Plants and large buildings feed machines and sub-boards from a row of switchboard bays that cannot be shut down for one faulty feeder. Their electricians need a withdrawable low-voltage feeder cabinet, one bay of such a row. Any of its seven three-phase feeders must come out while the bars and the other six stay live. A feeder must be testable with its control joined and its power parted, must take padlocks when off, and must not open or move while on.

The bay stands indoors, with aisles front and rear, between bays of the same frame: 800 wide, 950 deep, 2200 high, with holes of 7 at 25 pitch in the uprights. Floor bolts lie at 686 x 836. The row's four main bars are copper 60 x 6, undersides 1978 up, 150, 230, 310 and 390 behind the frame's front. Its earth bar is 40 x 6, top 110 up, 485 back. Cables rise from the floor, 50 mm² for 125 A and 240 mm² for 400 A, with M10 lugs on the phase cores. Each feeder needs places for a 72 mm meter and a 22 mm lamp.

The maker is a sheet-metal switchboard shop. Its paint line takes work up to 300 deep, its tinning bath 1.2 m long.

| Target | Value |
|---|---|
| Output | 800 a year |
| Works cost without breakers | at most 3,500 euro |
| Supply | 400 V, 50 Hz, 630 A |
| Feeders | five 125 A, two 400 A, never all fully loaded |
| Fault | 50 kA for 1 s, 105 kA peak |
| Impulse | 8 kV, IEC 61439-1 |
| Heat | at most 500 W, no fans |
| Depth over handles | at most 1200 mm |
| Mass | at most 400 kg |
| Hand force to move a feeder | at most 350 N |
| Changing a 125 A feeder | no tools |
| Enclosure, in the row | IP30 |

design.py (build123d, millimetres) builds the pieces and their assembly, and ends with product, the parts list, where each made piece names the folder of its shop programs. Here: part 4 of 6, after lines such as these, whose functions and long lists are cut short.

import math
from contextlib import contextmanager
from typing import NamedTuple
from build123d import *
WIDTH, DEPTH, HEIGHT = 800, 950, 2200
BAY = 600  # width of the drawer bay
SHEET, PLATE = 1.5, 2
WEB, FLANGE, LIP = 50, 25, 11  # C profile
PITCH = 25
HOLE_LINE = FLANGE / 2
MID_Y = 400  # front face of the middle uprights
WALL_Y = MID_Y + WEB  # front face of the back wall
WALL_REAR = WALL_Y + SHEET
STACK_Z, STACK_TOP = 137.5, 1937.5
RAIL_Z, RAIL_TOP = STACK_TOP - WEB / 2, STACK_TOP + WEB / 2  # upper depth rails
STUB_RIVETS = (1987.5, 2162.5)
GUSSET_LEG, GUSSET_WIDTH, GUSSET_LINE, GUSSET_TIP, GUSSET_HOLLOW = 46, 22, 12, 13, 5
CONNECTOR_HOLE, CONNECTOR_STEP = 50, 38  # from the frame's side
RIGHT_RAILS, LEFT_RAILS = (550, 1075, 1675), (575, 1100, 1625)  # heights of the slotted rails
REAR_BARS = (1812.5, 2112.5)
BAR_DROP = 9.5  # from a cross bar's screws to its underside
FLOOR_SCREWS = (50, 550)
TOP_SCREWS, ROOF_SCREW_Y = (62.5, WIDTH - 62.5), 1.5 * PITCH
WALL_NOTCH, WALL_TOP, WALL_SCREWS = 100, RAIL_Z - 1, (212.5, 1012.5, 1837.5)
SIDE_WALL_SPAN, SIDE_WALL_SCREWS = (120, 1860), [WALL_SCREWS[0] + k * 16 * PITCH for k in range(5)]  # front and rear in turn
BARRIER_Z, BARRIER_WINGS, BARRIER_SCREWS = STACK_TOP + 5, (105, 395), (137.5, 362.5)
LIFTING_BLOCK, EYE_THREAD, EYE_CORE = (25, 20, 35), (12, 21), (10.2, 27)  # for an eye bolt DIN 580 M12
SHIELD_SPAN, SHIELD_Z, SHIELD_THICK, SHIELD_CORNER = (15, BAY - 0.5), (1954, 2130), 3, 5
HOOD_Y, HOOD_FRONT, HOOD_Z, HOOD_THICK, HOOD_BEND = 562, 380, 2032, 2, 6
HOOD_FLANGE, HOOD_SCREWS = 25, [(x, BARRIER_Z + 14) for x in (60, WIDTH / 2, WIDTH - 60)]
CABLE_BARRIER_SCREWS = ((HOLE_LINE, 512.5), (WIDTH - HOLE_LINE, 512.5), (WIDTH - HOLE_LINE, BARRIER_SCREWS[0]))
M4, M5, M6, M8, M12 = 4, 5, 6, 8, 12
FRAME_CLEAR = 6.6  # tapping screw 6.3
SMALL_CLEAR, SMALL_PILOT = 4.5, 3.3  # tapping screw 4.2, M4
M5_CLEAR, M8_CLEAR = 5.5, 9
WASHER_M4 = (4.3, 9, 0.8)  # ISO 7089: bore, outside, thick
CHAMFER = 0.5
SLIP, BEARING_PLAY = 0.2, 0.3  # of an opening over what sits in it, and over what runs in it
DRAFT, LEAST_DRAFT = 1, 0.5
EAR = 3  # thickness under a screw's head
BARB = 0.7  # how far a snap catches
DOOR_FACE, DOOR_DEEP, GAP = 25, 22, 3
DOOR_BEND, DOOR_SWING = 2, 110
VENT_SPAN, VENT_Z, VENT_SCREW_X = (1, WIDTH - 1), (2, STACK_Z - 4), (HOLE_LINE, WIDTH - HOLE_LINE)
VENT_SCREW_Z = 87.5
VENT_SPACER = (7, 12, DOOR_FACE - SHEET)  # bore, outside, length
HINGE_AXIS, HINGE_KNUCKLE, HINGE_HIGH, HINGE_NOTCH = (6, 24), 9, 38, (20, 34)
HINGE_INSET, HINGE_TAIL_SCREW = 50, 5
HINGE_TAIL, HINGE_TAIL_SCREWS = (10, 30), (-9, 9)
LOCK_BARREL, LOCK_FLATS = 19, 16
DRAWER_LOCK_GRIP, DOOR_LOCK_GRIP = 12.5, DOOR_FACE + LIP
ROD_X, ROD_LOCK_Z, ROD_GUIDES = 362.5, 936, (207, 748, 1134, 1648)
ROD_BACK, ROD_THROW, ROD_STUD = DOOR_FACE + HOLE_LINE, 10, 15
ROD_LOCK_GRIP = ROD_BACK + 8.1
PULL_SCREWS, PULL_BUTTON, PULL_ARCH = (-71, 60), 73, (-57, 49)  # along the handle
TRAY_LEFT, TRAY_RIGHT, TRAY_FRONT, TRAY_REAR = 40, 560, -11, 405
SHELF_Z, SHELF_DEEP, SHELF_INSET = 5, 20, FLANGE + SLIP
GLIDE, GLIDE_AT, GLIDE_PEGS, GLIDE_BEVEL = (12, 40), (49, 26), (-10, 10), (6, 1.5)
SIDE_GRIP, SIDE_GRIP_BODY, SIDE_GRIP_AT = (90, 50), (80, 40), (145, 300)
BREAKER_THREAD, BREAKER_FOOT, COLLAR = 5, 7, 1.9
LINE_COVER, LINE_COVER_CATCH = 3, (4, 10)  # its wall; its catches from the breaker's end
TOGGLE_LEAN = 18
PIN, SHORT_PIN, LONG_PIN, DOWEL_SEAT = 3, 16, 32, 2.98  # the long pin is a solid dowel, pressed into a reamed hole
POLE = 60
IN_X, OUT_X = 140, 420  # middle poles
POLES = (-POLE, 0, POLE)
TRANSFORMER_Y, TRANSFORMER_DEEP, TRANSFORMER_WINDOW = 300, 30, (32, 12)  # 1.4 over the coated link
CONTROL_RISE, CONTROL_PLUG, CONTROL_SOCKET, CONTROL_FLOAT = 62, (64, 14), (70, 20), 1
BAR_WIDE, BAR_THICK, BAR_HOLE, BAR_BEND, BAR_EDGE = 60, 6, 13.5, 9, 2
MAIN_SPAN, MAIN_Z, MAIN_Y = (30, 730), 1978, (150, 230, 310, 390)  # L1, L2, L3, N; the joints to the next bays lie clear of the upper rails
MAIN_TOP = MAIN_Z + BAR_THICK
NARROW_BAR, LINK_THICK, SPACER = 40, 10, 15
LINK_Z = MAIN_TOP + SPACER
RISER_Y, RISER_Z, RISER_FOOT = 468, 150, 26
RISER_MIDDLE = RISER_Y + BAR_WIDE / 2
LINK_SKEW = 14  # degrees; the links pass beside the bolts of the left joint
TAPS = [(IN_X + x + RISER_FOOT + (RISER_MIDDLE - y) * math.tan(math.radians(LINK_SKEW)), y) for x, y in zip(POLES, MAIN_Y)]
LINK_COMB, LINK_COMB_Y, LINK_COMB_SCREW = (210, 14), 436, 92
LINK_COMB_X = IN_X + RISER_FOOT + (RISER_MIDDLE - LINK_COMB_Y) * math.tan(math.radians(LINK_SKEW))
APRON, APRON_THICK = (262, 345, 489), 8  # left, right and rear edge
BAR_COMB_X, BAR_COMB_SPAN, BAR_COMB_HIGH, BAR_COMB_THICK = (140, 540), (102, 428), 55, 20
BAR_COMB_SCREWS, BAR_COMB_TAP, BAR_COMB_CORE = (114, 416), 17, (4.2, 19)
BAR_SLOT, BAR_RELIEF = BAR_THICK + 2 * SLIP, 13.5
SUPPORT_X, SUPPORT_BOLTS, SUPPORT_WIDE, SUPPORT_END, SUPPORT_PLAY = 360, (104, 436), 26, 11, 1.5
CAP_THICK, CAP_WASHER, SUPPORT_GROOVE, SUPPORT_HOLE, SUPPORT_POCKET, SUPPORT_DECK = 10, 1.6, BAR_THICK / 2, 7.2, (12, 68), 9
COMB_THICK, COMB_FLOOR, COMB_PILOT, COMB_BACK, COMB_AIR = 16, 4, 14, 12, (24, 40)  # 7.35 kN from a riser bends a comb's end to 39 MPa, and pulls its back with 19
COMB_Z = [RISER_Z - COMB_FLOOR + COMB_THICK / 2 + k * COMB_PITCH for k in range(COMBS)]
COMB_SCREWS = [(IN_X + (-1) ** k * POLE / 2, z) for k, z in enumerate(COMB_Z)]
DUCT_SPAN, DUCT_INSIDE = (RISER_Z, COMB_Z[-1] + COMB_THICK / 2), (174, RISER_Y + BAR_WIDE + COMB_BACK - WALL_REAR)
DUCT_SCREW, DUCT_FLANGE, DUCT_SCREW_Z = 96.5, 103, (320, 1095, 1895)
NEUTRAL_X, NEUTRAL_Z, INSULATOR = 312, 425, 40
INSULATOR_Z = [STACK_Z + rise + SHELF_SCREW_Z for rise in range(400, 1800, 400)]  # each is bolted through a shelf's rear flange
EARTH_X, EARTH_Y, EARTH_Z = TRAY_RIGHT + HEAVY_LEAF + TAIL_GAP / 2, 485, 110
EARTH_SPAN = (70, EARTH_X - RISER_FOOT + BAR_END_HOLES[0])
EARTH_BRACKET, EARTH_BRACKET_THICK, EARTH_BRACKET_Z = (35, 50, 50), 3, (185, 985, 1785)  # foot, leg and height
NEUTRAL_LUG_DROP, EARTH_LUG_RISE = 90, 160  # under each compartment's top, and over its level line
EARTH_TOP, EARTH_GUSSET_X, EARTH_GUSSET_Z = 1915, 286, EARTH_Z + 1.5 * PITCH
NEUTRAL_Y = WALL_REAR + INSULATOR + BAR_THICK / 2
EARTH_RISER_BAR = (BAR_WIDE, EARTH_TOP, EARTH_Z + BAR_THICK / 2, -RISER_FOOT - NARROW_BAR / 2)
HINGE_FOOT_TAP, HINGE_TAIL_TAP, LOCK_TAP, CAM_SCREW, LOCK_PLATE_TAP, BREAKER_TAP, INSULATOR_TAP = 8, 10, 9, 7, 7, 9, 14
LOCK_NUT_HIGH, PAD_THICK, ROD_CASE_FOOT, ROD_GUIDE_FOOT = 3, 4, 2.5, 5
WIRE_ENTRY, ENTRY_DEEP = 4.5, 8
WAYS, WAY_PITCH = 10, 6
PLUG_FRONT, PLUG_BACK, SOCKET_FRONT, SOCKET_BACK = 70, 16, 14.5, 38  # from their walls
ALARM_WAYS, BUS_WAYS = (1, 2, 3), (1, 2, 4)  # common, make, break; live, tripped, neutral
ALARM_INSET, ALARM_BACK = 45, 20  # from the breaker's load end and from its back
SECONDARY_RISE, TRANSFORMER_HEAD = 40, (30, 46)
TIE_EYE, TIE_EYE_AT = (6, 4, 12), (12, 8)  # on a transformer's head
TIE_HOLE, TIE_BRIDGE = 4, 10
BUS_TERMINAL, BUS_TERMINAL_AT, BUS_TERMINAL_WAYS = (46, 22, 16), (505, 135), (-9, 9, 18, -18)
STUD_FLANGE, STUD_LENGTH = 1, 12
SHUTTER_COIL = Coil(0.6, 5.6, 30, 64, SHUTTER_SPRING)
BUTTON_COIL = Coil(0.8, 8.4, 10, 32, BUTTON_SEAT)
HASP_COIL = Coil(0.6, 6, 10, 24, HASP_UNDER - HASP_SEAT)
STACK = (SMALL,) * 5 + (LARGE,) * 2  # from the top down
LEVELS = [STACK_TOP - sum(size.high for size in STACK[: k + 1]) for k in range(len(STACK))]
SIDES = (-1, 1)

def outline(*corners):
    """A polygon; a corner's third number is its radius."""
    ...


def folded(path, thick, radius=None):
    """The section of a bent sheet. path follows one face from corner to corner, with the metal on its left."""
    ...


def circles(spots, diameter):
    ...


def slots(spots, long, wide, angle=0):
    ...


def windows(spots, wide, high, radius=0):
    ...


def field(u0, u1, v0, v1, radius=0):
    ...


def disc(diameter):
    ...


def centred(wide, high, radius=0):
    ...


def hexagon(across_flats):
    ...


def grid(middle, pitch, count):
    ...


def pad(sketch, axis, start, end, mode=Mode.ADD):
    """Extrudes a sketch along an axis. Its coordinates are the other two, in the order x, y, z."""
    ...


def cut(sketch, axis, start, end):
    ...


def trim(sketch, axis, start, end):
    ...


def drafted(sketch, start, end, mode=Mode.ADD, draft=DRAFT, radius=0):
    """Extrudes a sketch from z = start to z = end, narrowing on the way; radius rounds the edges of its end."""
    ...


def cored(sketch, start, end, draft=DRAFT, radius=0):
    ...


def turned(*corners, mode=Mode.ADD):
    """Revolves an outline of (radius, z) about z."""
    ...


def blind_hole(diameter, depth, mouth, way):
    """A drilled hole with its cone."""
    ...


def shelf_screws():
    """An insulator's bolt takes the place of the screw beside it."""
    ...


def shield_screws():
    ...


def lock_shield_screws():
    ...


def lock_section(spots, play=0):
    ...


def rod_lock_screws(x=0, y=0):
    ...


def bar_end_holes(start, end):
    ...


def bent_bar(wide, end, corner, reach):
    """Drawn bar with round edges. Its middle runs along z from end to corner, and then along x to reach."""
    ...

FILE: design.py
def make_earth_riser():
    """Edge on to the drawers' earth jaws, with a through hole for each feeder's lug: M8 for 125 A, M12 for 400 A."""
    with BuildPart() as riser:
        bent_bar(*EARTH_RISER_BAR)
        cut(circles([(-RISER_FOOT, 0)], BAR_HOLE), "z", EARTH_Z, EARTH_Z + BAR_THICK)
        cut(circles([(0, z) for z in EARTH_BRACKET_Z], M8_CLEAR), "x", -BAR_THICK, BAR_THICK)
        for size, level in zip(STACK, LEVELS):
            cut(circles([(0, level + EARTH_LUG_RISE)], size.lug_hole), "x", -BAR_THICK, BAR_THICK)
    return riser.part


def make_earth_bracket():
    """Spot-welded to the back wall, y = 0; the earth riser is bolted to its face, x = 0."""
    foot, leg, high = EARTH_BRACKET
    with BuildPart() as bracket:
        pad(folded([(-foot, 0), (0, 0), (0, leg)], EARTH_BRACKET_THICK), "z", -high / 2, high / 2)
        cut(circles([(EARTH_Y - WALL_REAR, 0)], M8_CLEAR), "x", -EARTH_BRACKET_THICK, 0)
    return bracket.part


def make_earth_bar():
    """Bar end 40 at both ends. The straight links to the next bays lie under it, clear of the gussets; the riser's bolt is long enough to take one."""
    with BuildPart() as bar:
        pad(field(*EARTH_SPAN, -NARROW_BAR / 2, NARROW_BAR / 2), "z", -BAR_THICK, 0)
        cut(circles(bar_end_holes(*EARTH_SPAN), BAR_HOLE), "z", -BAR_THICK, 0)
        cut(circles([(EARTH_GUSSET_X, 0)], FRAME_CLEAR), "z", -BAR_THICK, 0)
    return bar.part


def bar_windows(middles):
    """A main bar lies on each one's floor. Rounded reliefs at its corners leave the bar's whole edge a flat to bear on."""
    reach = BAR_WIDE / 2 + SLIP - BAR_SLOT / 2
    with BuildSketch(mode=Mode.PRIVATE) as sketch:
        add(windows([(y, BAR_SLOT / 2) for y in middles], 2 * reach, BAR_SLOT))
        add(slots([(y + side * reach, BAR_SLOT / 2) for y in middles for side in SIDES], BAR_RELIEF, BAR_SLOT, 90))
    return sketch.sketch


def make_bar_comb():
    """Stands on the top barrier and closes round all four main bars, so that their fault forces cancel within it: 100 MPa in the reliefs, of the 260 that the laminate bears."""
    sole = BARRIER_Z - MAIN_Z
    with BuildPart() as comb:
        pad(field(*BAR_COMB_SPAN, sole, sole + BAR_COMB_HIGH), "x", -BAR_COMB_THICK / 2, BAR_COMB_THICK / 2)
        cut(bar_windows(MAIN_Y), "x", -BAR_COMB_THICK, BAR_COMB_THICK)
        for y in BAR_COMB_SCREWS:
            blind_hole(*BAR_COMB_CORE, (0, y, sole), (0, 0, 1))
        cut(circles([(0, y) for y in BAR_COMB_SCREWS], M5), "z", sole, sole + BAR_COMB_TAP)
    return comb.part


def bar_clamp(base, top, groove):
    """Half of the clamp that holds the four main bars down between their combs, from its back to the face with the grooves.
    The grooves are wider than a fault bends the bars, which leaves its side forces to the combs."""
    way = math.copysign(1, top - base)
    drafted(field(-SUPPORT_WIDE / 2, SUPPORT_WIDE / 2, SUPPORT_BOLTS[0] - SUPPORT_END, SUPPORT_BOLTS[1] + SUPPORT_END, 4), base, top)
    cut(windows([(0, y) for y in MAIN_Y], 2 * SUPPORT_WIDE, BAR_WIDE + 2 * SUPPORT_PLAY), "z", top - way * groove, top)
    cored(circles([(0, y) for y in SUPPORT_BOLTS], SUPPORT_HOLE), base, top, LEAST_DRAFT)


def make_bar_support():
    with BuildPart() as support:
        bar_clamp(BARRIER_Z - MAIN_Z, SUPPORT_GROOVE, SUPPORT_GROOVE)
        cored(windows([(0, y) for y in MAIN_Y], *SUPPORT_POCKET, 3), BARRIER_Z - MAIN_Z, -SUPPORT_DECK)
    return support.part


def make_bar_cap():
    with BuildPart() as cap:
        bar_clamp(BAR_THICK + CAP_THICK, SUPPORT_GROOVE, SUPPORT_GROOVE)
    return cap.part


def link_comb_screws(x=LINK_COMB_X, y=LINK_COMB_Y):
    return [(x + side * LINK_COMB_SCREW, y) for side in SIDES]


def make_link_comb():
    """On the top barrier, z = 0: it takes the links' fault forces off the risers' heads. Its apron covers the way of the neutral through the floor."""
    (left, right, rear), seat = APRON, LINK_Z - BARRIER_Z
    with BuildPart() as comb:
        drafted(centred(*LINK_COMB, 3), 0, seat + LINK_THICK)
        drafted(field(left - LINK_COMB_X, right - LINK_COMB_X, 0, rear - LINK_COMB_Y, 3), 0, APRON_THICK)
        with BuildSketch(mode=Mode.PRIVATE) as grooves:
            with Locations(*[(x, 0) for x in POLES]):
                Rectangle(NARROW_BAR + 3 * SLIP, 3 * LINK_COMB[1], rotation=LINK_SKEW)
        cored(grooves.sketch, seat + LINK_THICK, seat)
        cored(circles(link_comb_screws(0, 0), SMALL_PILOT), 0, COMB_PILOT, LEAST_DRAFT)
    return comb.part


def comb_blank(floor=0):
    """On the back wall, y = 0, and filling the duct. It closes round all three risers, so that their fault forces cancel within it."""
    middle, half = RISER_MIDDLE - WALL_REAR, DUCT_INSIDE[0] / 2
    under = floor - COMB_THICK / 2
    with BuildPart() as blank:
        with BuildSketch(mode=Mode.PRIVATE) as frame:
            add(field(BEARING_PLAY - half, half - BEARING_PLAY, 0, DUCT_INSIDE[1] - SLIP, 3))
            add(windows([(x, middle) for x in POLES], BAR_THICK + 2 * SLIP, BAR_WIDE + 2 * SLIP, BAR_EDGE), mode=Mode.SUBTRACT)
            add(windows([(side * POLE / 2, middle) for side in SIDES], *COMB_AIR, 6), mode=Mode.SUBTRACT)
        drafted(frame.sketch, under, COMB_THICK / 2, draft=LEAST_DRAFT)
        if floor:
            drafted(field(-half - EAR, half + EAR, 0, DUCT_INSIDE[1] + EAR, 3), under, under - floor)
    return blank.part


def riser_comb(floor=0):
    with BuildPart() as comb:
        add(comb_blank(floor))
        for side in SIDES:
            blind_hole(SMALL_PILOT, COMB_PILOT, (side * POLE / 2, 0, 0), (0, 1, 0))
    return comb.part


def make_riser_comb():
    return riser_comb()


def make_riser_foot():
    """The lowest comb: the risers stand on its floor, which closes the duct."""
    return riser_comb(COMB_FLOOR)


def make_riser_duct():
    """An extruded hat on the back wall, y = 0; it covers the risers and holds their combs."""
    half, floor, wall = DUCT_INSIDE[0] / 2, DUCT_INSIDE[1], EAR
    with BuildPart() as duct:
        with BuildSketch(Plane.XY.offset(DUCT_SPAN[0])):
            add(folded([(-DUCT_FLANGE, 0), (-half, 0), (-half, floor), (half, floor), (half, 0), (DUCT_FLANGE, 0)], wall, 1.5))
        extrude(amount=DUCT_SPAN[1] - DUCT_SPAN[0], dir=(0, 0, 1))
        cut(circles([(side * DUCT_SCREW, z) for side in SIDES for z in DUCT_SCREW_Z], SMALL_CLEAR), "y", 0, wall)
    return duct.part


# Bought units


def make_hinge_foot():
    """On the frame's face, z = 0, from its edge, x = 0. It is tapped underneath for an upright and twice in its tail for a tray."""
    (x, z), radius, (thick, high) = HINGE_AXIS, HINGE_KNUCKLE / 2, HINGE_TAIL
    with BuildPart() as foot:
        pad(outline((x - radius, 0), (TRAY_LEFT, 0), (TRAY_LEFT, thick), (x + radius, thick, 2), (x + radius, z), (x - radius, z)), "y", -8, 8)
        pad(field(TRAY_LEFT - thick, TRAY_LEFT, -high / 2, high / 2, 1.5), "z", 0, thick)
        pad(circles([HINGE_AXIS], HINGE_KNUCKLE), "y", -8, 8)
        pad(circles([HINGE_AXIS], 4), "y", -15, 15)
        cut(circles([(HOLE_LINE, 0)], M4), "z", 0, HINGE_FOOT_TAP)
        cut(circles([(y, HINGE_TAIL_SCREW) for y in HINGE_TAIL_SCREWS], M4), "x", TRAY_LEFT - HINGE_TAIL_TAP, TRAY_LEFT)
    return foot.part


def make_hinge_leaf():
    """Fills the door's notch and clamps its edge between cover and lug. Its knuckle is round about the pin, so that it swings 2 clear of the next bay's hinge."""
    (x, z), radius, wide, half = HINGE_AXIS, HINGE_KNUCKLE / 2, HINGE_NOTCH[0], HINGE_NOTCH[1] / 2
    edge, top = x - radius, z + radius
    with BuildPart() as leaf:
        pad(field(-radius, wide + 4, -HINGE_HIGH / 2, HINGE_HIGH / 2, 2), "z", DOOR_FACE, top)
        fillet(leaf.edges().group_by(Axis.Z)[-1], 1.2)
        pad(field(0, wide, -half, half), "z", 13, DOOR_FACE)
        pad(field(wide, wide + 8, -half, half), "z", DOOR_FACE - SHEET - 3, DOOR_FACE - SHEET)
        trim(outline((edge, 0), (TRAY_LEFT, 0), (TRAY_LEFT, top), (edge, top, radius)), "y", -HINGE_HIGH, HINGE_HIGH)
        cut(field(0, x + radius + 1, -8.1, 8.1), "z", 0, 2 * DOOR_FACE)
        cut(circles([HINGE_AXIS], 4.1), "y", -15.2, 15.2)
    return leaf.part


def lock_body(grip):
    with BuildPart() as body:
        pad(centred(28, 40, 12), "z", 0, 4.5)
        fillet(body.edges().group_by(Axis.Z)[-1], 2)
        pad(lock_section([(0, 0)]), "z", 0.1 - grip, 0)
        cut(disc(13.1), "z", -grip, 5)
        cut(disc(18.2), "z", 1.5, 5)
    return body.part


def lock_plug(grip):
    """With the slot for the key, and tapped for the cam's screw."""
    with BuildPart() as plug:
        turned((0, -grip), (6.5, -grip), (6.5, 1.6), (9, 1.6), (9, 5.5, 1), (0, 5.5))
        cut(slots([(0, 0)], 12, 2.5), "z", 2.5, 6)
        cut(disc(6), "z", 2.5, 6)
        cut(disc(M5), "z", -grip, LOCK_TAP - grip)
    return plug.part

def lock_cam(reach):
    """Toward +x, with its captive screw."""
    with BuildPart() as cam:
        pad(outline((-8, -8, 7), (reach, -8, 3), (reach, 8, 3), (-8, 8, 7)), "z", -2, 0)
        pad(hexagon(8), "z", -5, -2)
        pad(disc(M5), "z", 0, CAM_SCREW)
    return cam.part


def make_lock_nut():
    with BuildPart() as nut:
        pad(hexagon(22), "z", -SHEET - LOCK_NUT_HIGH, -SHEET)
        cut(disc(LOCK_BARREL), "z", -SHEET - LOCK_NUT_HIGH, -SHEET)
    return nut.part


def make_rod_lock_case():
    """Inside the door, whose face is z = 0."""
    with BuildPart() as case:
        pad(centred(36, 80, 3), "z", -SHEET - ROD_CASE_FOOT, -SHEET)
        pad(centred(36, 56, 3), "z", 0.1 - ROD_LOCK_GRIP, -SHEET)
        cut(disc(10.9), "z", -ROD_LOCK_GRIP, 0)
        cut(disc(33.4), "z", 4.1 - ROD_BACK, 8.3 - ROD_BACK)
        cut(circles([(0, -ROD_BACK)], 8.1), "y", -28, 28)
        cut(circles(rod_lock_screws(), SMALL_CLEAR), "z", -5, 0)
    return case.part


def make_rod_lock_pinion():
    with BuildPart() as pinion:
        pad(disc(10.8), "z", 0.2 - ROD_LOCK_GRIP, -2)
        pad(disc(33), "z", 4.2 - ROD_BACK, 8.2 - ROD_BACK)
        cut(centred(7.1, 7.1), "z", -ROD_LOCK_GRIP, 0)
    return pinion.part


def make_rod_lock_plate():
    with BuildPart() as plate:
        pad(field(-16, 16, -115, 42, 8), "z", 0, 8)
        fillet(plate.edges().group_by(Axis.Z)[-1], 2)
        cut(disc(10.1), "z", 0, 8)
        cut(circles(rod_lock_screws(), M4), "z", 0, LOCK_PLATE_TAP)
    return plate.part


def make_rod_lock_handle():
    """The key cylinder in its hub locks it to its plate."""
    with BuildPart() as handle:
        pad(field(-9, 9, -105, 12, 6), "z", 12, 21)
        fillet(handle.edges().group_by(Axis.Z)[-1], 2)
        pad(disc(26), "z", 8.1, 23)
        cut(disc(15) - disc(14), "z", 22, 23)
        cut(centred(2, 8), "z", 15, 23)
        pad(disc(10), "z", -SHEET, 9)
        pad(centred(7, 7), "z", -ROD_LOCK_GRIP, 0)
        cut(disc(M5), "z", -ROD_LOCK_GRIP, LOCK_TAP - ROD_LOCK_GRIP)
    return handle.part


def locking_rod(reach):
    """Along z from the lock's middle; its tip enters a hole of the frame."""
    start = ROD_THROW + 5.5
    with BuildPart() as rod:
        turned((0, start), (4, start), (4, reach), (2.3, reach), (2.3, reach + 7), (1.2, reach + 9), (0, reach + 9))
    return rod.part


def make_upper_rod():
    return locking_rod(REAR_BARS[0] - BAR_DROP - ROD_LOCK_Z)


def make_lower_rod():
    return locking_rod(ROD_LOCK_Z - WEB)


def make_rod_guide():
    with BuildPart() as guide:
        pad(field(-ROD_STUD - 7, 9, -15, 15, 2), "z", -SHEET - ROD_GUIDE_FOOT, -SHEET)
        pad(field(-8, 9, -15, 15, 2), "z", -ROD_BACK - 8, -SHEET)
        cut(circles([(0, -ROD_BACK)], 8.3), "y", -15, 15)
        cut(circles([(-ROD_STUD, 0)], SMALL_CLEAR), "z", -8, 0)
    return guide.part


def make_side_grip():
    """A recessed pull that snaps into the tray's side, z = 0."""
    wide, high = SIDE_GRIP
    with BuildPart() as grip:
        pad(centred(wide, high, 4), "z", 0, 2)
        pad(centred(*SIDE_GRIP_BODY, 2), "z", -18, 0)
        for side in SIDES:
            edge = side * SIDE_GRIP_BODY[1] / 2
            pad(outline((edge, -SHEET), (edge + side * BARB, -SHEET), (edge, -7)), "x", -15, 15)
        cut(centred(wide - 14, high - 14, 2), "z", -16, 0)
        cut(field(7 - wide / 2, wide / 2 - 7, 7 - high / 2, 10, 2), "z", 0, 2)
    return grip.part


def terminals(size):
    return [(side * size.terminal, pole * size.pole) for side in SIDES for pole in (-1, 0, 1)]


def alarm_entries(size):
    """In the breaker's upper side: x, and height over its face."""
    return grid((size.case[0] / 2 - ALARM_INSET, ALARM_BACK - size.case[2]), (0, WAY_PITCH), (1, len(ALARM_WAYS)))


def line_cover_catches(size):
    start, end = (inset - size.case[0] / 2 for inset in LINE_COVER_CATCH)
    half = size.well[1] / 2
    with BuildSketch(mode=Mode.PRIVATE) as sketch:
        with Locations(*grid((0, 0), (0, size.pole), (1, 3))):
            Polygon((start, -half - BARB), (end, -half), (end, half), (start, half + BARB), align=None)
    return sketch.sketch


def line_cover(size):
    """Clips into the wells of the line terminals, which stay live behind an open door."""
    end, (long, wide) = -size.case[0] / 2, size.well
    with BuildPart() as cover:
        pad(windows([(end - LINE_COVER / 2, 0)], LINE_COVER, size.case[1] - 4), "z", size.link[1] + 1 - size.pad_depth, 0)
        pad(windows(grid((end + (long - 1) / 2, 0), (0, size.pole), (1, 3)), long - 1, wide), "z", -LINE_COVER, 0)
        pad(line_cover_catches(size), "z", -LINE_COVER, -LINE_COVER / 2)
    return cover.part


def breaker_case(size):
    """Lying on its side, from the middle of its face; the line terminals are toward -x."""
    (long, wide, deep), operator = size.case, size.operator
    toggle, knob, _ = operator.toggle
    fixings = {(x, side * y) for x, y in size.fixings for side in SIDES}
    with BuildPart() as case:
        pad(centred(long, wide, 2), "z", -deep, 0)
        cut(windows([(math.copysign(long / 2, x), y) for x, y in terminals(size)], 2 * size.well[0], size.well[1]), "z", -size.pad_depth - PAD_THICK, 0)
        cut(line_cover_catches(size), "z", -LINE_COVER, -LINE_COVER / 2)
        cut(circles(terminals(size), size.terminal_screw + 1), "z", -size.pad_depth - 18, 0)
        cut(circles(fixings, 5.4), "z", -deep, 0)
        cut(circles(fixings, 9.5), "z", BREAKER_FOOT - deep, 0)
        cut(centred(2 * (operator.slot[1] - 1), toggle + 2 * SLIP), "z", operator.pivot - knob / 2 - 2, 0)
        cut(circles([(0, operator.pivot)], 6.1), "y", -toggle / 2 - 4 - SLIP, toggle / 2 + 4 + SLIP)
        cut(circles(operator.screws, operator.screw), "z", -BREAKER_TAP, 0)  # for an operator; their places differ from make to make
        cut(circles(alarm_entries(size), WIRE_ENTRY), "y", wide / 2 - ENTRY_DEEP, wide / 2)
    return case.part


def breaker_pads(size):
    with BuildPart() as pads:
        pad(windows(terminals(size), 0.105 * size.case[0], 0.66 * size.pole), "z", -size.pad_depth - PAD_THICK, -size.pad_depth)
        cut(circles(terminals(size), size.terminal_screw), "z", -size.pad_depth - PAD_THICK, 0)
    return pads.part


def breaker_toggle(operator):
    wide, knob, stem = operator.toggle
    with BuildPart() as toggle:
        pad(field(-stem / 2, stem / 2, 0, operator.tip - operator.pivot, 1.5), "y", -wide / 2, wide / 2)
        pad(circles([(0, 0), (0, operator.arm)], knob), "y", -wide / 2, wide / 2)
        pad(disc(6), "y", -wide / 2 - 4, wide / 2 + 4)
    return toggle.part


def secondary_entries():
    return [(side * WAY_PITCH, SECONDARY_RISE) for side in SIDES]


def current_transformer(size):
    """Its window's axis is z. Two screws clamp it on the link; the secondary's two terminals are in its head."""
    (long, narrow), (head, top), deep = TRANSFORMER_WINDOW, TRANSFORMER_HEAD, TRANSFORMER_DEEP
    with BuildPart() as transformer:
        pad(centred(60, 66, 6), "z", 0, deep)
        pad(field(-head / 2, head / 2, 0, top, 2), "z", 0, deep)
        pad(windows([TIE_EYE_AT], TIE_EYE[0], TIE_EYE[2]), "y", SECONDARY_RISE, top + TIE_EYE[1])
        cut(windows([TIE_EYE_AT], TIE_EYE[0], TIE_HOLE), "y", top, top + TIE_EYE[1] / 2)
        cut(centred(long, narrow), "z", 0, deep)
        cut(centred(narrow, long), "z", 0, deep)
        pad(circles([(0, 6), (0, deep - 6)], 4), "x", -narrow / 2, narrow / 2 - size.link[1])
        cut(circles(secondary_entries(), WIRE_ENTRY), "z", 0, ENTRY_DEEP)
    return transformer.part


def way_entries():
    return grid((0, 0), (WAY_PITCH, 0), (WAYS, 1))


def panel_catch(body, face, way):
    """A flange on the sheet's face and a sprung catch at each end behind it, so that a connector floats in its window."""
    wide, high = body
    pad(centred(wide + 8, high + 6, 3), "z", face, face + way * EAR)
    for side in SIDES:
        root, tip = side * wide / 2, side * ((wide + CONTROL_FLOAT) / 2 + BARB)
        pad(outline((root, face - way * SHEET), (tip, face - way * SHEET), (root, face - way * 10)), "y", -4, 4)


def make_control_plug():
    """Long enough to stay in its socket at the test position."""
    with BuildPart() as plug:
        pad(centred(*CONTROL_PLUG, 2), "z", -PLUG_BACK, PLUG_FRONT)
        chamfer(plug.edges().group_by(Axis.Z)[-1], 1.5)
        panel_catch(CONTROL_PLUG, 0, 1)
        cut(windows(grid((0, 0), (WAY_PITCH, CONTROL_PLUG[1] - 1), (WAYS, 2)), 3, 3), "z", 20, PLUG_FRONT)
        cut(circles(way_entries(), WIRE_ENTRY), "z", -PLUG_BACK, ENTRY_DEEP - PLUG_BACK)
    return plug.part


def make_control_socket():
    with BuildPart() as socket:
        pad(centred(*CONTROL_SOCKET, 1), "z", -SOCKET_FRONT, SOCKET_BACK)
        panel_catch(CONTROL_SOCKET, -SHEET, -1)
        cut(centred(*(side + 2 for side in CONTROL_PLUG)), "z", -SOCKET_FRONT, 25)
        cut(circles(way_entries(), WIRE_ENTRY), "z", SOCKET_BACK - ENTRY_DEEP, SOCKET_BACK)
    return socket.part


def make_bus_terminal():
    """Four screw terminals, entered from above and below, with the fixing hole in their middle."""
    wide, high, deep = BUS_TERMINAL
    with BuildPart() as block:
        pad(centred(wide, high, 1), "z", 0, deep)
        cut(centred(8.6, high), "z", EAR, deep)
        cut(disc(SMALL_CLEAR), "z", 0, EAR)
        cut(circles([(x, deep / 2) for x in BUS_TERMINAL_WAYS], WIRE_ENTRY), "y", -high / 2, high / 2)
        cut(circles([(x, side * high / 4) for x in BUS_TERMINAL_WAYS for side in SIDES], 5), "z", deep - 3, deep)
    return block.part


def make_insulator():
    with BuildPart() as post:
        pad(disc(32), "z", 0, INSULATOR)
        with BuildSketch(Plane.XY.offset(12)):
            RegularPolygon(20, 8)
        extrude(amount=16)
        cut(disc(M8), "z", 0, INSULATOR_TAP)
        cut(disc(M8), "z", INSULATOR - INSULATOR_TAP, INSULATOR)
    return post.part


# Standard parts


def pan_screw(d, length, head, high, point=None):
    """A pan head with a cross recess. A tapping screw has a point: across its end, and long."""
    tip = [(point[0] / 2, -length), (d / 2, point[1] - length)] if point else [(d / 2, -length)]
    with BuildPart() as screw:
        turned((0, -length), *tip, (d / 2, 0), (head / 2, 0), (head / 2, 0.55 * high), (head / 3, high), (0, high))
        for wide, long in ((0.2, 0.9), (0.9, 0.2)):
            cut(centred(wide * d, long * d), "z", high / 2, high)
    return screw.part


def tapping_screw(d, length, flat=False):
    return pan_screw(d, length, 1.9 * d, 0.83 * d, (0.75 * d, 0.55 * d) if flat else (0.2 * d, 0.8 * d))


def socket_screw(d, length, head, high, key, crown=None):
    with BuildPart() as screw:
        turned((0, -length), (d / 2, -length), (d / 2, 0), (head / 2, 0), (head / 2, 0.2 * high), ((crown or head - 0.1) / 2, high), (0, high))
        cut(hexagon(key), "z", 0.45 * high, high)
    return screw.part


def terminal_screw(d, length, head, key, washer, thick):
    """A socket screw with its captive conical washer, drawn tight."""
    with BuildPart() as screw:
        add(Pos(0, 0, thick) * socket_screw(d, length, head, d, key))
        pad(disc(washer), "z", 0, thick)
    return screw.part


def hexagon_bolt(d, length, flats, high):
    with BuildPart() as bolt:
        pad(hexagon(flats), "z", 0, high)
        pad(disc(d), "z", -length, 0)
    return bolt.part


def hexagon_nut(d, flats, high):
    with BuildPart() as nut:
        pad(hexagon(flats), "z", 0, high)
        cut(disc(d), "z", 0, high)
    return nut.part


def washer_bolt(d, length, flats, high, washer, thick):
    """A hexagon bolt with its captive conical washer, drawn tight."""
    with BuildPart() as bolt:
        add(Pos(0, 0, thick) * hexagon_bolt(d, length, flats, high))
        pad(disc(washer), "z", 0, thick)
    return bolt.part


def washer_nut(d, flats, high, washer, thick):
    """A hexagon nut with its captive conical washer, drawn tight."""
    with BuildPart() as nut:
        add(Pos(0, 0, thick) * hexagon_nut(d, flats, high))
        add(ring(d + 1, washer, thick))
    return nut.part


def insert_nut(d, flats, high, over_insert):
    with BuildPart() as nut:
        pad(hexagon(flats), "z", 0, high)
        turned((0, high), (0.47 * flats, high), (0.4 * flats, over_insert), (0, over_insert))
        cut(disc(d), "z", 0, over_insert)
    return nut.part


def make_flange_nut():
    with BuildPart() as nut:
        pad(hexagon(10), "z", 0, 6)
        turned((0, 0), (7.1, 0), (7.1, 1.1), (4.9, 2), (0, 2))
        cut(disc(M6), "z", 0, 6)
    return nut.part


def make_weld_stud():
    with BuildPart() as stud:
        pad(disc(7.5), "z", 0, STUD_FLANGE)
        pad(disc(M6), "z", 0, STUD_LENGTH)
    return stud.part


def ring(bore, outside, high):
    with BuildPart() as part:
        turned((bore / 2, 0), (outside / 2, 0), (outside / 2, high), (bore / 2, high))
    return part.part


def spring_pin(length, wall=0.6):
    bore, end = PIN / 2 - wall, (PIN - wall) / 2
    with BuildPart() as pin:
        turned((bore, 0), (end, 0), (PIN / 2, -0.6), (PIN / 2, 0.6 - length), (end, -length), (bore, -length))
        cut(field(-0.18, 0.18, -PIN, 0), "z", -length, 0)
    return pin.part


def dowel_pin(length):
    with BuildPart() as pin:
        turned((0, -length), (PIN / 2 - 0.15, -length), (PIN / 2, CHAMFER - length), (PIN / 2, 0, 0.25), (0, 0))
    return pin.part


def make_vent_panel_spacer():
    return ring(*VENT_SPACER)


def coil_spring(coil):
    return ring(coil.outer - 2 * coil.wire, coil.outer, coil.fitted_length)


def make_shutter_spring():
    return coil_spring(SHUTTER_COIL)


def make_button_spring():
    return coil_spring(BUTTON_COIL)


def make_hasp_spring():
    return coil_spring(HASP_COIL)


def solid_rivet(d, grip):
    head, high = 0.875 * d, 0.6 * d
    dome = (head**2 + high**2) / (2 * high)
    with BuildPart() as rivet:
        with BuildSketch(Plane.XZ):
            with BuildLine():
                RadiusArc((0, high), (head, 0), dome)
                Polyline((head, 0), (d / 2, 0), (d / 2, -grip), (head, -grip))
                RadiusArc((head, -grip), (0, -grip - high), dome)
                Line((0, -grip - high), (0, high))
            make_face()
        revolve(axis=Axis.Z)
    return rivet.part


def clip(groove, outside, thick, mouth):
    """An E-clip, open toward +x."""
    with BuildPart() as part:
        turned((groove / 2, 0), (outside / 2, 0), (outside / 2, thick), (groove / 2, thick))
        cut(field(0, outside, -mouth / 2, mouth / 2), "z", 0, thick)
    return part.part


# Layout: where each copy goes, what it moves with, and the order of assembly

LEFT, RIGHT, FRONT, REAR, DOWN, UP = (Vector(way) for way in ((-1, 0, 0), (1, 0, 0), (0, -1, 0), (0, 1, 0), (0, 0, -1), (0, 0, 1)))
SCREWS = {
    "Frame screw": "TAPPING 6.3x13",
    "Vent panel screw": "TAPPING 6.3x32",
    "Cleat screw": "TAPPING 4.8x9.5",
    "Short tapping screw": "TAPPING 4.2x9.5",
    "Long tapping screw": "TAPPING 4.2x13",
    "Pull screw": "TAPPING 4.2x25",
    "Cross bar screw": "ISO7380 M4x5",
    "Hinge screw": "ISO7380 M4x8",
    "Hinge tail screw": "ISO7380 M4x12",
    "Pan screw M4": "ISO7045 M4x10",
    "Pan screw M5": "ISO7045 M5x10",
    "Operator screw": "ISO7045 M5x12",
    "Comb screw": "ISO7045 M5x16",
    "Breaker screw": "ISO4762 M5x12",
    "Earth bar bolt": "ISO4017 M6x16",
    "Insulator bolt": "ISO4017 M8x16",
}
OPERATOR_PIECES = {
    "Small": ("Operator plate", "Rack", "Pinion", "Operator housing", "Pan screw M4"),
    "Large": ("Large operator plate", "Large rack", "Large pinion", "Large operator housing", "Operator screw"),
}
WASHER_BOLTS = {"Small jaw bolt": (M8, 20), "Large jaw bolt": (M8, 25), "Short bar bolt": (M12, 35), "Long bar bolt": (M12, 50)}
CONICAL_WASHERS = {M8: (18, 2), M12: (29, 3)}  # DIN 6796: across and thick
PLACES, BODIES = {}, {}
JOINS, JOINTS, STOPS, COUPLES, FOLLOWERS, SPRINGS, BONDS, HARNESSES, ORDER = ([] for _ in range(9))
BENCHES = [ORDER]


def screw_length(piece):
    return float(SCREWS[piece].split("x")[1])


def step(copies, way=None):
    """way leads from the copies' place outward: one move, or a list of moves."""
    words = {"put": copies}
    if isinstance(way, list):
        words["path"] = [list(move) for move in way]
    elif way is not None:
        words |= {"from": list(way.normalized()), "travel": way.length}
    BENCHES[-1].append(words)


@contextmanager
def bench(group, way):
    """What is fitted within is built on the bench and then goes in as one."""
    BENCHES.append([])
    yield
    steps = BENCHES.pop()
    BENCHES[-1].append({"group": group, "steps": steps})
    step([f"@{group}"], way)


def join(copy, other, how):
    JOINS.append([copy, other, how])


def latest(piece):
    return f"{piece}-{len(PLACES[piece])}"


def stop(body, at, *between):
    STOPS.append({"joint": body.name, "at": at, "between": list(between)})


def follow(body, between, **how):
    FOLLOWERS.append({"joint": body.name, "between": between, **how})


def couple(body, drive, ratio, between, **how):
    COUPLES.append({"follows": body.name, "drive": drive.name, "ratio": ratio, "between": between, **how})


def harness(name, after, ends, runs, wires, holds=None):
    HARNESSES.append({"name": name, "after": after, "ends": ends, "holds": holds or {}, "runs": runs, "wires": wires})


class Body(NamedTuple):
    """What moves as one. Heights count from its level."""

    name: str
    level: float = 0

    @property
    def main(self):
        return BODIES[self.name][0]

    def point(self, spot):
        return Vector(spot) + UP * self.level

    def copy(self, piece, spot=(0, 0, 0), facing=UP, up=None):
        """The piece's z lies along facing and its y along up."""
        up = up or (REAR if facing.Z else UP)
        PLACES.setdefault(piece, []).append(Plane(self.point(spot), up.cross(facing), facing).location)
        BODIES.setdefault(self.name, []).append(latest(piece))
        return BODIES[self.name][-1]

    def put(self, piece, way, *place):
        copy = self.copy(piece, *place)
        step([copy], way)
        return copy

    def row(self, piece, spots, facing, travel, *onward):
        copies = [self.copy(piece, spot, facing) for spot in spots]
        step(copies, [facing * travel, *onward] if onward else facing * travel)
        return copies

    def screws(self, piece, spots, facing, *onward):
        return self.row(piece, spots, facing, screw_length(piece) + 1, *onward)

    def bolts(self, piece, spots, facing, grip, nut_way=(), bolt_way=()):
        """A joint that carries current has a conical washer under its bolt's head and under its nut."""
        d, length = WASHER_BOLTS[piece]
        reach = length - CONICAL_WASHERS[d][1] + 0.5
        self.row(piece, spots, facing, reach, *bolt_way)
        self.row(f"Nut M{d}", [Vector(spot) - facing * grip for spot in spots], -facing, reach - grip, *nut_way)

    def joint(self, name, kind, spot, axis, end, **words):
        JOINTS.append({"name": name, "type": kind, "on": self.name, "moves": name, "at": list(self.point(spot)), "axis": list(axis), "range": [0, end], **words})
        return Body(name, self.level)

    def spring(self, piece, way, seat, facing, length, other):
        ends = {"from": [self.name, list(self.point(seat))], "to": [other.name, list(self.point(seat) + facing * length)]}
        SPRINGS.append({"copy": self.put(piece, way, seat, facing), **ends})

    def via(self, *spots):
        return [list(self.point(spot)) for spot in spots]

    def ferrules(self, copy, entries, out):
        """entries: where each pin's wire enters the copy."""
        middle = sum(entries.values(), Vector()) / len(entries)
        return {"on": copy, "by": "ferrule", "at": list(self.point(middle)), "out": list(out), "pins": {str(pin): list(self.point(spot)) for pin, spot in entries.items()}}

    def lug(self, copy, spot, out, axis):
        return {"on": copy, "by": "ring M6", "at": list(self.point(spot)), "out": list(out), "row": list(axis)}

    def tie(self, copy, spot, along):
        return {"tie": copy, "at": list(self.point(spot)), "along": list(along)}


FRAME = Body("frame")
FRAME_SIDES = ((0, RIGHT), (WIDTH, LEFT))  # with the way inward
FRAME_FACES = ((0, FRONT), (DEPTH, REAR))  # with the way outward
TRAY_WALLS = ((TRAY_LEFT, LEFT), (TRAY_RIGHT, RIGHT))  # with the way outward
TOGGLE_ON = FRONT.rotate(Axis.Z, -TOGGLE_LEAN)
FROM_ABOVE = UP * (HEIGHT + 50)
CONTROL_WIRE, METER_WIRE, EARTH_WIRE = ("1.5 mm2 red", 6), ("2.5 mm2 black", 5), "4 mm2 flex green-yellow"
BUS_NETS, NEUTRAL_WIRE, SLEEVE = ("L", "TRIPPED", "N"), ("1.5 mm2 blue", 6), "grey sleeve"


def fit_gusset(corner, inward, *ways):
    first, second = ways if ways[0].cross(ways[1]) == inward else ways[::-1]
    corner = Vector(corner) + inward * HOLE_LINE
    FRAME.put("Gusset", (first + second) * 20, corner - inward * GUSSET_LINE, inward, second)
    for along, facing in (ways, ways[::-1]):
        reach = PITCH if corner.dot(along) % PITCH else 1.5 * PITCH
        FRAME.screws("Frame screw", [corner + along * reach + facing * PLATE], facing, (first + second) * 30)


def fit_cleat(seat, facing):
    FRAME.put("Cleat", facing * 20, seat, facing, RIGHT)
    FRAME.screws("Frame screw", [Vector(seat) + RIGHT.cross(facing) * side * HOLE_LINE + facing * SHEET for side in SIDES], facing)


def build_side(x, inward):
    line = x + inward.X * HOLE_LINE
    FRAME.put("Depth rail", None, (x, WEB, WEB / 2), REAR, inward)
    for y, outward in FRAME_FACES:
        with bench(f"upright {len(PLACES.get('Corner upright', [])) + 1}", outward * 60):
            FRAME.put("Corner upright", None, (x, y - outward.Y * WEB / 2, 0), UP, inward)
            fit_cleat((line, y - outward.Y * WEB, WEB / 2), -outward)
        FRAME.screws("Cleat screw", [(line, y - outward.Y * (WEB + 1.5 * PITCH), WEB)], UP)
    FRAME.put("Middle upright", -inward * 40, (x, MID_Y + WEB / 2, WEB), UP, inward)
    fit_gusset((x, MID_Y, WEB), inward, FRONT, UP)
    fit_gusset((x, WALL_Y, WEB), inward, REAR, UP)


def fit_connector(spot, outward, along):
    across = outward.cross(along)
    FRAME.put("Connector", outward * 40, spot, outward, across)
    pair = [Vector(spot) + (along + across * side) * HOLE_LINE + outward * PLATE for side in SIDES]
    FRAME.screws("Frame screw", pair, outward)
    FRAME.row("Base screw", [Vector(spot) + along * CONNECTOR_HOLE - outward * (FLANGE - 2 * PLATE)], outward, 14)  # its flat end stands into the cable room


def build_base():
    build_side(*FRAME_SIDES[0])
    for y, outward in ((FLANGE, FRONT), (WALL_Y, FRONT), (DEPTH - FLANGE, REAR)):
        FRAME.put("Base rail", RIGHT * 30, (FLANGE, y, WEB / 2), RIGHT, outward)
    for plate in ("Front floor plate", "Rear floor plate"):
        FRAME.put(plate, UP * 80)
    with bench("right side", RIGHT * 30):
        build_side(*FRAME_SIDES[1])
    for x, inward in FRAME_SIDES:
        for y, outward in FRAME_FACES:
            fit_connector((x, y, WEB / 2), outward, inward)
    for way in (LEFT, RIGHT):
        FRAME.put("Divider", FRONT * 60, (BAY, WEB / 2, WEB), UP, way)
    fit_connector((BAY, 0, WEB / 2 + CONNECTOR_HOLE), FRONT, DOWN)
    FRAME.put("Middle upright", FROM_ABOVE, (BAY, MID_Y + WEB / 2, WEB), UP, LEFT)


def build_partitions():
    shelves, lines = {}, (HOLE_LINE, BAY - HOLE_LINE)
    for number, level in enumerate(LEVELS[::-1], 1):
        bay = Body(FRAME.name, level)
        with bench(f"shelf {number}", FROM_ABOVE - UP * level):
            shelves[level] = bay.put("Shelf", None)
            for guide in ("Left guide", "Right guide"):
                join(bay.put(guide, UP * 20), shelves[level], "weld")
            for x in (GLIDE_AT[0], BAY - GLIDE_AT[0]):
                join(bay.put("Glide", UP * 10, (x, GLIDE_AT[1], SHELF_Z + SHEET)), shelves[level], "stake")
        bay.screws("Frame screw", [(x, WEB + SHEET, PITCH) for x in lines], REAR)
    with bench("back wall", [REAR * 10, FROM_ABOVE]):
        wall = FRAME.put("Back wall", None, (0, WALL_Y, 0))
        for z in EARTH_BRACKET_Z:
            join(FRAME.put("Earth bracket", REAR * 10, (EARTH_X - BAR_THICK / 2, WALL_REAR, z)), wall, "weld")
        FRAME.put("Riser foot", REAR * 30, (IN_X, WALL_REAR, COMB_Z[0]))
        step([FRAME.copy("Riser comb", (IN_X, WALL_REAR, z)) for z in COMB_Z[1:]], REAR * 30)
        FRAME.screws("Long tapping screw", [(x, WALL_Y, z) for x, z in COMB_SCREWS], FRONT)
        FRAME.row("Riser", [(IN_X + x, RISER_MIDDLE, 0) for x in POLES], UP, LINK_Z - RISER_Z)
    FRAME.screws("Frame screw", [(x, WALL_REAR, z) for x in lines for z in WALL_SCREWS] + [(x, WALL_REAR, z) for x, z in shelf_screws()], REAR)
    FRAME.put("Middle floor plate", [UP * 55, REAR * 100, FROM_ABOVE])
    FRAME.screws("Frame screw", [(x, WALL_REAR + PLATE, WEB / 2) for x in FLOOR_SCREWS], REAR, REAR * 100)
    return shelves


def build_upper_rails():
    FRAME.put("Depth rail", LEFT * 40, (0, WEB, STACK_TOP), REAR, RIGHT)
    with bench("right upper rail", UP * 350):
        FRAME.put("Depth rail", None, (WIDTH, WEB, STACK_TOP), REAR, LEFT)
        fit_cleat((WIDTH - HOLE_LINE, MID_Y + WEB / 2, RAIL_Z), DOWN)
    FRAME.screws("Cleat screw", [(WIDTH - HOLE_LINE, MID_Y, RAIL_Z - PITCH)], FRONT)
    FRAME.put("Inner rail", UP * 350, (BAY, WEB, STACK_TOP), REAR, LEFT)
    for x, inward, rears in ((0, RIGHT, (MID_Y, DEPTH - WEB)), (BAY, LEFT, (MID_Y,)), (WIDTH, LEFT, (DEPTH - WEB,))):
        fit_gusset((x, WEB, RAIL_Z), inward, REAR, DOWN)
        for y in rears:
            fit_gusset((x, y, RAIL_Z), inward, FRONT, DOWN)
    FRAME.put("Side wall", RIGHT * 60)
    FRAME.screws("Frame screw", [(BAY + HOLE_LINE, WEB + SHEET, z) for z in SIDE_WALL_SCREWS[::2]], REAR)
    FRAME.screws("Frame screw", [(BAY - HOLE_LINE, MID_Y - SHEET, z) for z in SIDE_WALL_SCREWS[1::2]], FRONT)
    with bench("top barrier", [FRONT * 5, UP * 350]):
        barrier = FRAME.put("Top barrier", None)
        join(FRAME.put("Shield bracket", UP * 20), barrier, "weld")
    FRAME.screws("Frame screw", [(x, y, RAIL_TOP + SHEET) for x in (HOLE_LINE, BAY - HOLE_LINE) for y in BARRIER_SCREWS], UP)
    fit_cross_bar("Front cross bar", BAY, 0, STACK_TOP, FRONT)


def bolt_bars(bolt, x, y, low, high, *nut_way):
    FRAME.bolts(bolt, [(x, y, high)], UP, high - low, nut_way)


def build_busbars():
    FRAME.put("Riser duct", REAR * 100, (IN_X, WALL_REAR, 0))
    FRAME.screws("Short tapping screw", [(IN_X + side * DUCT_SCREW, WALL_REAR + EAR, z) for side in SIDES for z in DUCT_SCREW_Z], REAR)
    FRAME.put("Link comb", UP * 100, (LINK_COMB_X, LINK_COMB_Y, BARRIER_Z))
    FRAME.screws("Long tapping screw", [(x, y, BARRIER_Z - SHEET) for x, y in link_comb_screws()], DOWN, DOWN * 30, FRONT * WALL_Y)
    FRAME.row("Insulator", [(NEUTRAL_X, WALL_REAR, z) for z in INSULATOR_Z], REAR, 20)
    FRAME.screws("Insulator bolt", [(NEUTRAL_X, WALL_Y - SHEET, z) for z in INSULATOR_Z], FRONT, DOWN * 30, FRONT * WALL_Y)
    FRAME.put("Neutral riser", REAR * 200, (NEUTRAL_X, NEUTRAL_Y, 0), UP, RIGHT)
    FRAME.screws("Insulator bolt", [(NEUTRAL_X, WALL_REAR + INSULATOR + BAR_THICK, z) for z in INSULATOR_Z], REAR)
    FRAME.put("Cable barrier", [REAR * 110, UP * 300])
    FRAME.screws("Frame screw", [(x, y, RAIL_TOP + SHEET) for x, y in CABLE_BARRIER_SCREWS], UP)

    FRAME.row("Bar comb", [(x, 0, MAIN_Z) for x in BAR_COMB_X], UP, 300)
    FRAME.screws("Comb screw", [(x, y, BARRIER_Z - SHEET) for x in BAR_COMB_X for y in BAR_COMB_SCREWS], DOWN, DOWN * 30, FRONT * WALL_Y)
    FRAME.put("Bar support", UP * 300, (SUPPORT_X, 0, MAIN_Z))
    step([FRAME.copy("Main bar", (0, y, MAIN_Z)) for y in MAIN_Y], LEFT * WIDTH)
    FRAME.put("Bar cap", UP * 300, (SUPPORT_X, 0, MAIN_Z))
    FRAME.row("Clamp screw", [(SUPPORT_X, y, MAIN_TOP + CAP_THICK) for y in SUPPORT_BOLTS], UP, 66)
    FRAME.row("Nut M6", [(SUPPORT_X, y, BARRIER_Z - SHEET) for y in SUPPORT_BOLTS], DOWN, 40)

    FRAME.row("Bus spacer", [(x, y, MAIN_TOP) for x, y in TAPS], UP, 30)
    for link, (x, y) in zip(("Long bus link", "Middle bus link", "Short bus link"), TAPS):
        FRAME.put(link, UP * 30, (x, y, LINK_Z), UP, REAR.rotate(Axis.Z, LINK_SKEW))
    for pole, (x, y) in zip(POLES, TAPS):
        bolt_bars("Long bar bolt", x, y, MAIN_Z, LINK_Z + LINK_THICK, FRONT * (y - BAR_WIDE))
        bolt_bars("Short bar bolt", IN_X + pole + RISER_FOOT, RISER_MIDDLE, LINK_Z - BAR_THICK, LINK_Z + LINK_THICK, REAR * 46, UP * 100)
    bolt_bars("Short bar bolt", NEUTRAL_X, MAIN_Y[3], MAIN_Z, MAIN_TOP + BAR_THICK, FRONT * (MAIN_Y[3] - BAR_WIDE))
    FRAME.put("Busbar hood", UP * 300)
    FRAME.screws("Frame screw", [(x, HOOD_Y + HOOD_THICK, z) for x, z in HOOD_SCREWS], REAR)

    FRAME.put("Earth riser", REAR * 70, (EARTH_X, EARTH_Y, 0))
    FRAME.bolts("Large jaw bolt", [(EARTH_X + BAR_THICK / 2, EARTH_Y, z) for z in EARTH_BRACKET_Z], RIGHT, BAR_THICK + EARTH_BRACKET_THICK)
    FRAME.put("Gusset", REAR * 30, (EARTH_GUSSET_X - GUSSET_LINE, WALL_REAR, EARTH_Z), RIGHT, UP)
    FRAME.screws("Frame screw", [(EARTH_GUSSET_X, WALL_REAR + PLATE, EARTH_GUSSET_Z)], REAR)
    FRAME.put("Earth bar", REAR * 60, (0, EARTH_Y, EARTH_Z))
    bolt_bars("Long bar bolt", EARTH_X - RISER_FOOT, EARTH_Y, EARTH_Z - BAR_THICK, EARTH_Z + BAR_THICK, REAR * 200)
    FRAME.screws("Earth bar bolt", [(EARTH_GUSSET_X, EARTH_Y, EARTH_Z + PLATE)], UP)
    FRAME.row("Nut M6", [(EARTH_GUSSET_X, EARTH_Y, EARTH_Z - BAR_THICK)], DOWN, 10)


def fit_fishplate(spot, outward, along):
    FRAME.put("Fishplate", outward * 10, spot, outward, outward.cross(along))
    FRAME.screws("Frame screw", [Vector(spot) + along * reach + outward * PLATE for reach in (0, PITCH)], outward)


def fit_roof_stub(x, y, inward):
    with bench(f"roof stub {len(PLACES.get('Roof stub', [])) + 1}", -inward * 40):
        stub = FRAME.put("Roof stub", None, (x, y, RAIL_TOP), UP, inward)
        join(FRAME.put("Lifting block", UP * 40, Vector(x, y, HEIGHT) + inward * (PLATE + LIFTING_BLOCK[1] / 2), UP, inward), stub, "weld")


def fit_slotted_rails(piece, x, inward, span, heights):
    for z in heights:
        FRAME.put(piece, -inward * 40, (x, sum(span) / 2, z), UP, inward)
    for y, facing in zip(span, (REAR, FRONT)):
        FRAME.screws("Frame screw", [(x + inward.X * HOLE_LINE, y + facing.Y * SHEET, z + HOLE_LINE) for z in heights], facing, facing * 10, DOWN * 50)


def fit_cross_bar(piece, left, y, z, outward, *lift):
    FRAME.put(piece, [*lift, outward * 40], ((left + WIDTH) / 2, y, z), UP, -outward)
    for x, inward in ((left + HOLE_LINE, RIGHT), (WIDTH - HOLE_LINE, LEFT)):
        seat, onward = Vector(x, y, z) - outward * PLATE, (inward * 40, UP * 40)
        FRAME.row("Cross bar washer", [seat], -outward, 30, *onward)
        FRAME.screws("Cross bar screw", [seat - outward * WASHER_M4[2]], -outward, -outward * 25, *onward)


def build_top():
    for y, outward in FRAME_FACES:
        FRAME.put("Top rail", UP * 40, (FLANGE, y - outward.Y * WEB / 2, HEIGHT), RIGHT, DOWN)
        for x, inward in FRAME_SIDES:
            line = x + inward.X * HOLE_LINE
            fit_fishplate((line, y, HEIGHT - HOLE_LINE), outward, inward)
            fit_roof_stub(x, y - outward.Y * 1.5 * WEB, inward)
            FRAME.row("Stub rivet", [(line, y - outward.Y * (WEB + PLATE), z) for z in STUB_RIVETS], -outward, 12)
    for side in SIDES:
        fit_fishplate((BAY + side * HOLE_LINE, 0, HEIGHT - HOLE_LINE), FRONT, DOWN)
    FRAME.put("Lock shield", [LEFT * FLANGE, FRONT * WEB])
    FRAME.screws("Frame screw", [(x, -HOOD_THICK, z) for x, z in lock_shield_screws()], FRONT)
    FRAME.put("Busbar shield", FRONT * 20, (0, 0, 0), FRONT)
    FRAME.screws("Frame screw", [(x, -SHIELD_THICK, z) for x, z in shield_screws()], FRONT)
    fit_slotted_rails("Short slotted rail", WIDTH, LEFT, (WEB, MID_Y), RIGHT_RAILS)
    fit_slotted_rails("Long slotted rail", WIDTH, LEFT, (WALL_Y, DEPTH - WEB), RIGHT_RAILS)
    fit_slotted_rails("Long slotted rail", 0, RIGHT, (WALL_Y, DEPTH - WEB), LEFT_RAILS)

    FRAME.put("Roof", UP * 40)
    for y, outward in FRAME_FACES:
        FRAME.put("Header", outward * 60, (WIDTH / 2, y, HEIGHT), UP, -outward)
        FRAME.screws("Frame screw", [(x, y - outward.Y * back, HEIGHT + SHEET) for x in TOP_SCREWS for back in (HOLE_LINE, ROOF_SCREW_Y)], UP)


def fit_vent_panel():
    FRAME.row("Vent panel spacer", [(x, 0, VENT_SCREW_Z) for x in VENT_SCREW_X], FRONT, 10)
    FRAME.put("Vent panel", FRONT * 40, (0, -DOOR_FACE, 0), FRONT)
    FRAME.screws("Vent panel screw", [(x, -DOOR_FACE, VENT_SCREW_Z) for x in VENT_SCREW_X], FRONT)


def door_joint(carrier, name, edge, outward, inward, after):
    """edge is the frame's corner at the hinges; inward leads from there to the door's free edge."""
    return carrier.joint(name, "hinge", Vector(edge) + inward * HINGE_AXIS[0] + outward * HINGE_AXIS[1], inward.cross(outward), DOOR_SWING, after=after)


def fit_hinges(carrier, door, edge, outward, inward, heights):
    for z in heights:
        place = (Vector(edge) + UP * z, outward, outward.cross(inward))
        foot, leaf = carrier.copy("Hinge foot", *place), door.copy("Hinge leaf", *place)
        step([foot, leaf], -inward * 50)
        join(leaf, door.main, "clamp")
    return foot


def fit_lock(door, name, kind, spot, outward, cam):
    """cam is the way that the cam points when locked. A quarter turn clockwise frees it."""
    lock = door.joint(name, "hinge", spot, -outward, 90)
    JOINTS[-1]["holds_by"] = [door.copy(f"{kind} lock body", spot, outward), lock.copy(f"{kind} lock plug", spot, outward, outward.cross(cam))]
    step(JOINTS[-1]["holds_by"], outward * 40)
    door.put("Lock nut", -outward * 40, spot, outward)
    return lock


def fit_door_lock(door, name, spot, outward, cam):
    lock = fit_lock(door, name, "Door", spot, outward, cam)
    lock.put("Door lock cam", -outward * 10, Vector(spot) - outward * DOOR_LOCK_GRIP, outward, outward.cross(cam))


def fit_pull(door, piece, spot, along):
    """along is the way from the handle's middle to its thicker foot."""
    door.put(piece, FRONT * 20, spot, FRONT, FRONT.cross(along))
    door.screws("Pull screw", [Vector(spot) + along * x + REAR * SHEET for x in PULL_SCREWS], REAR)
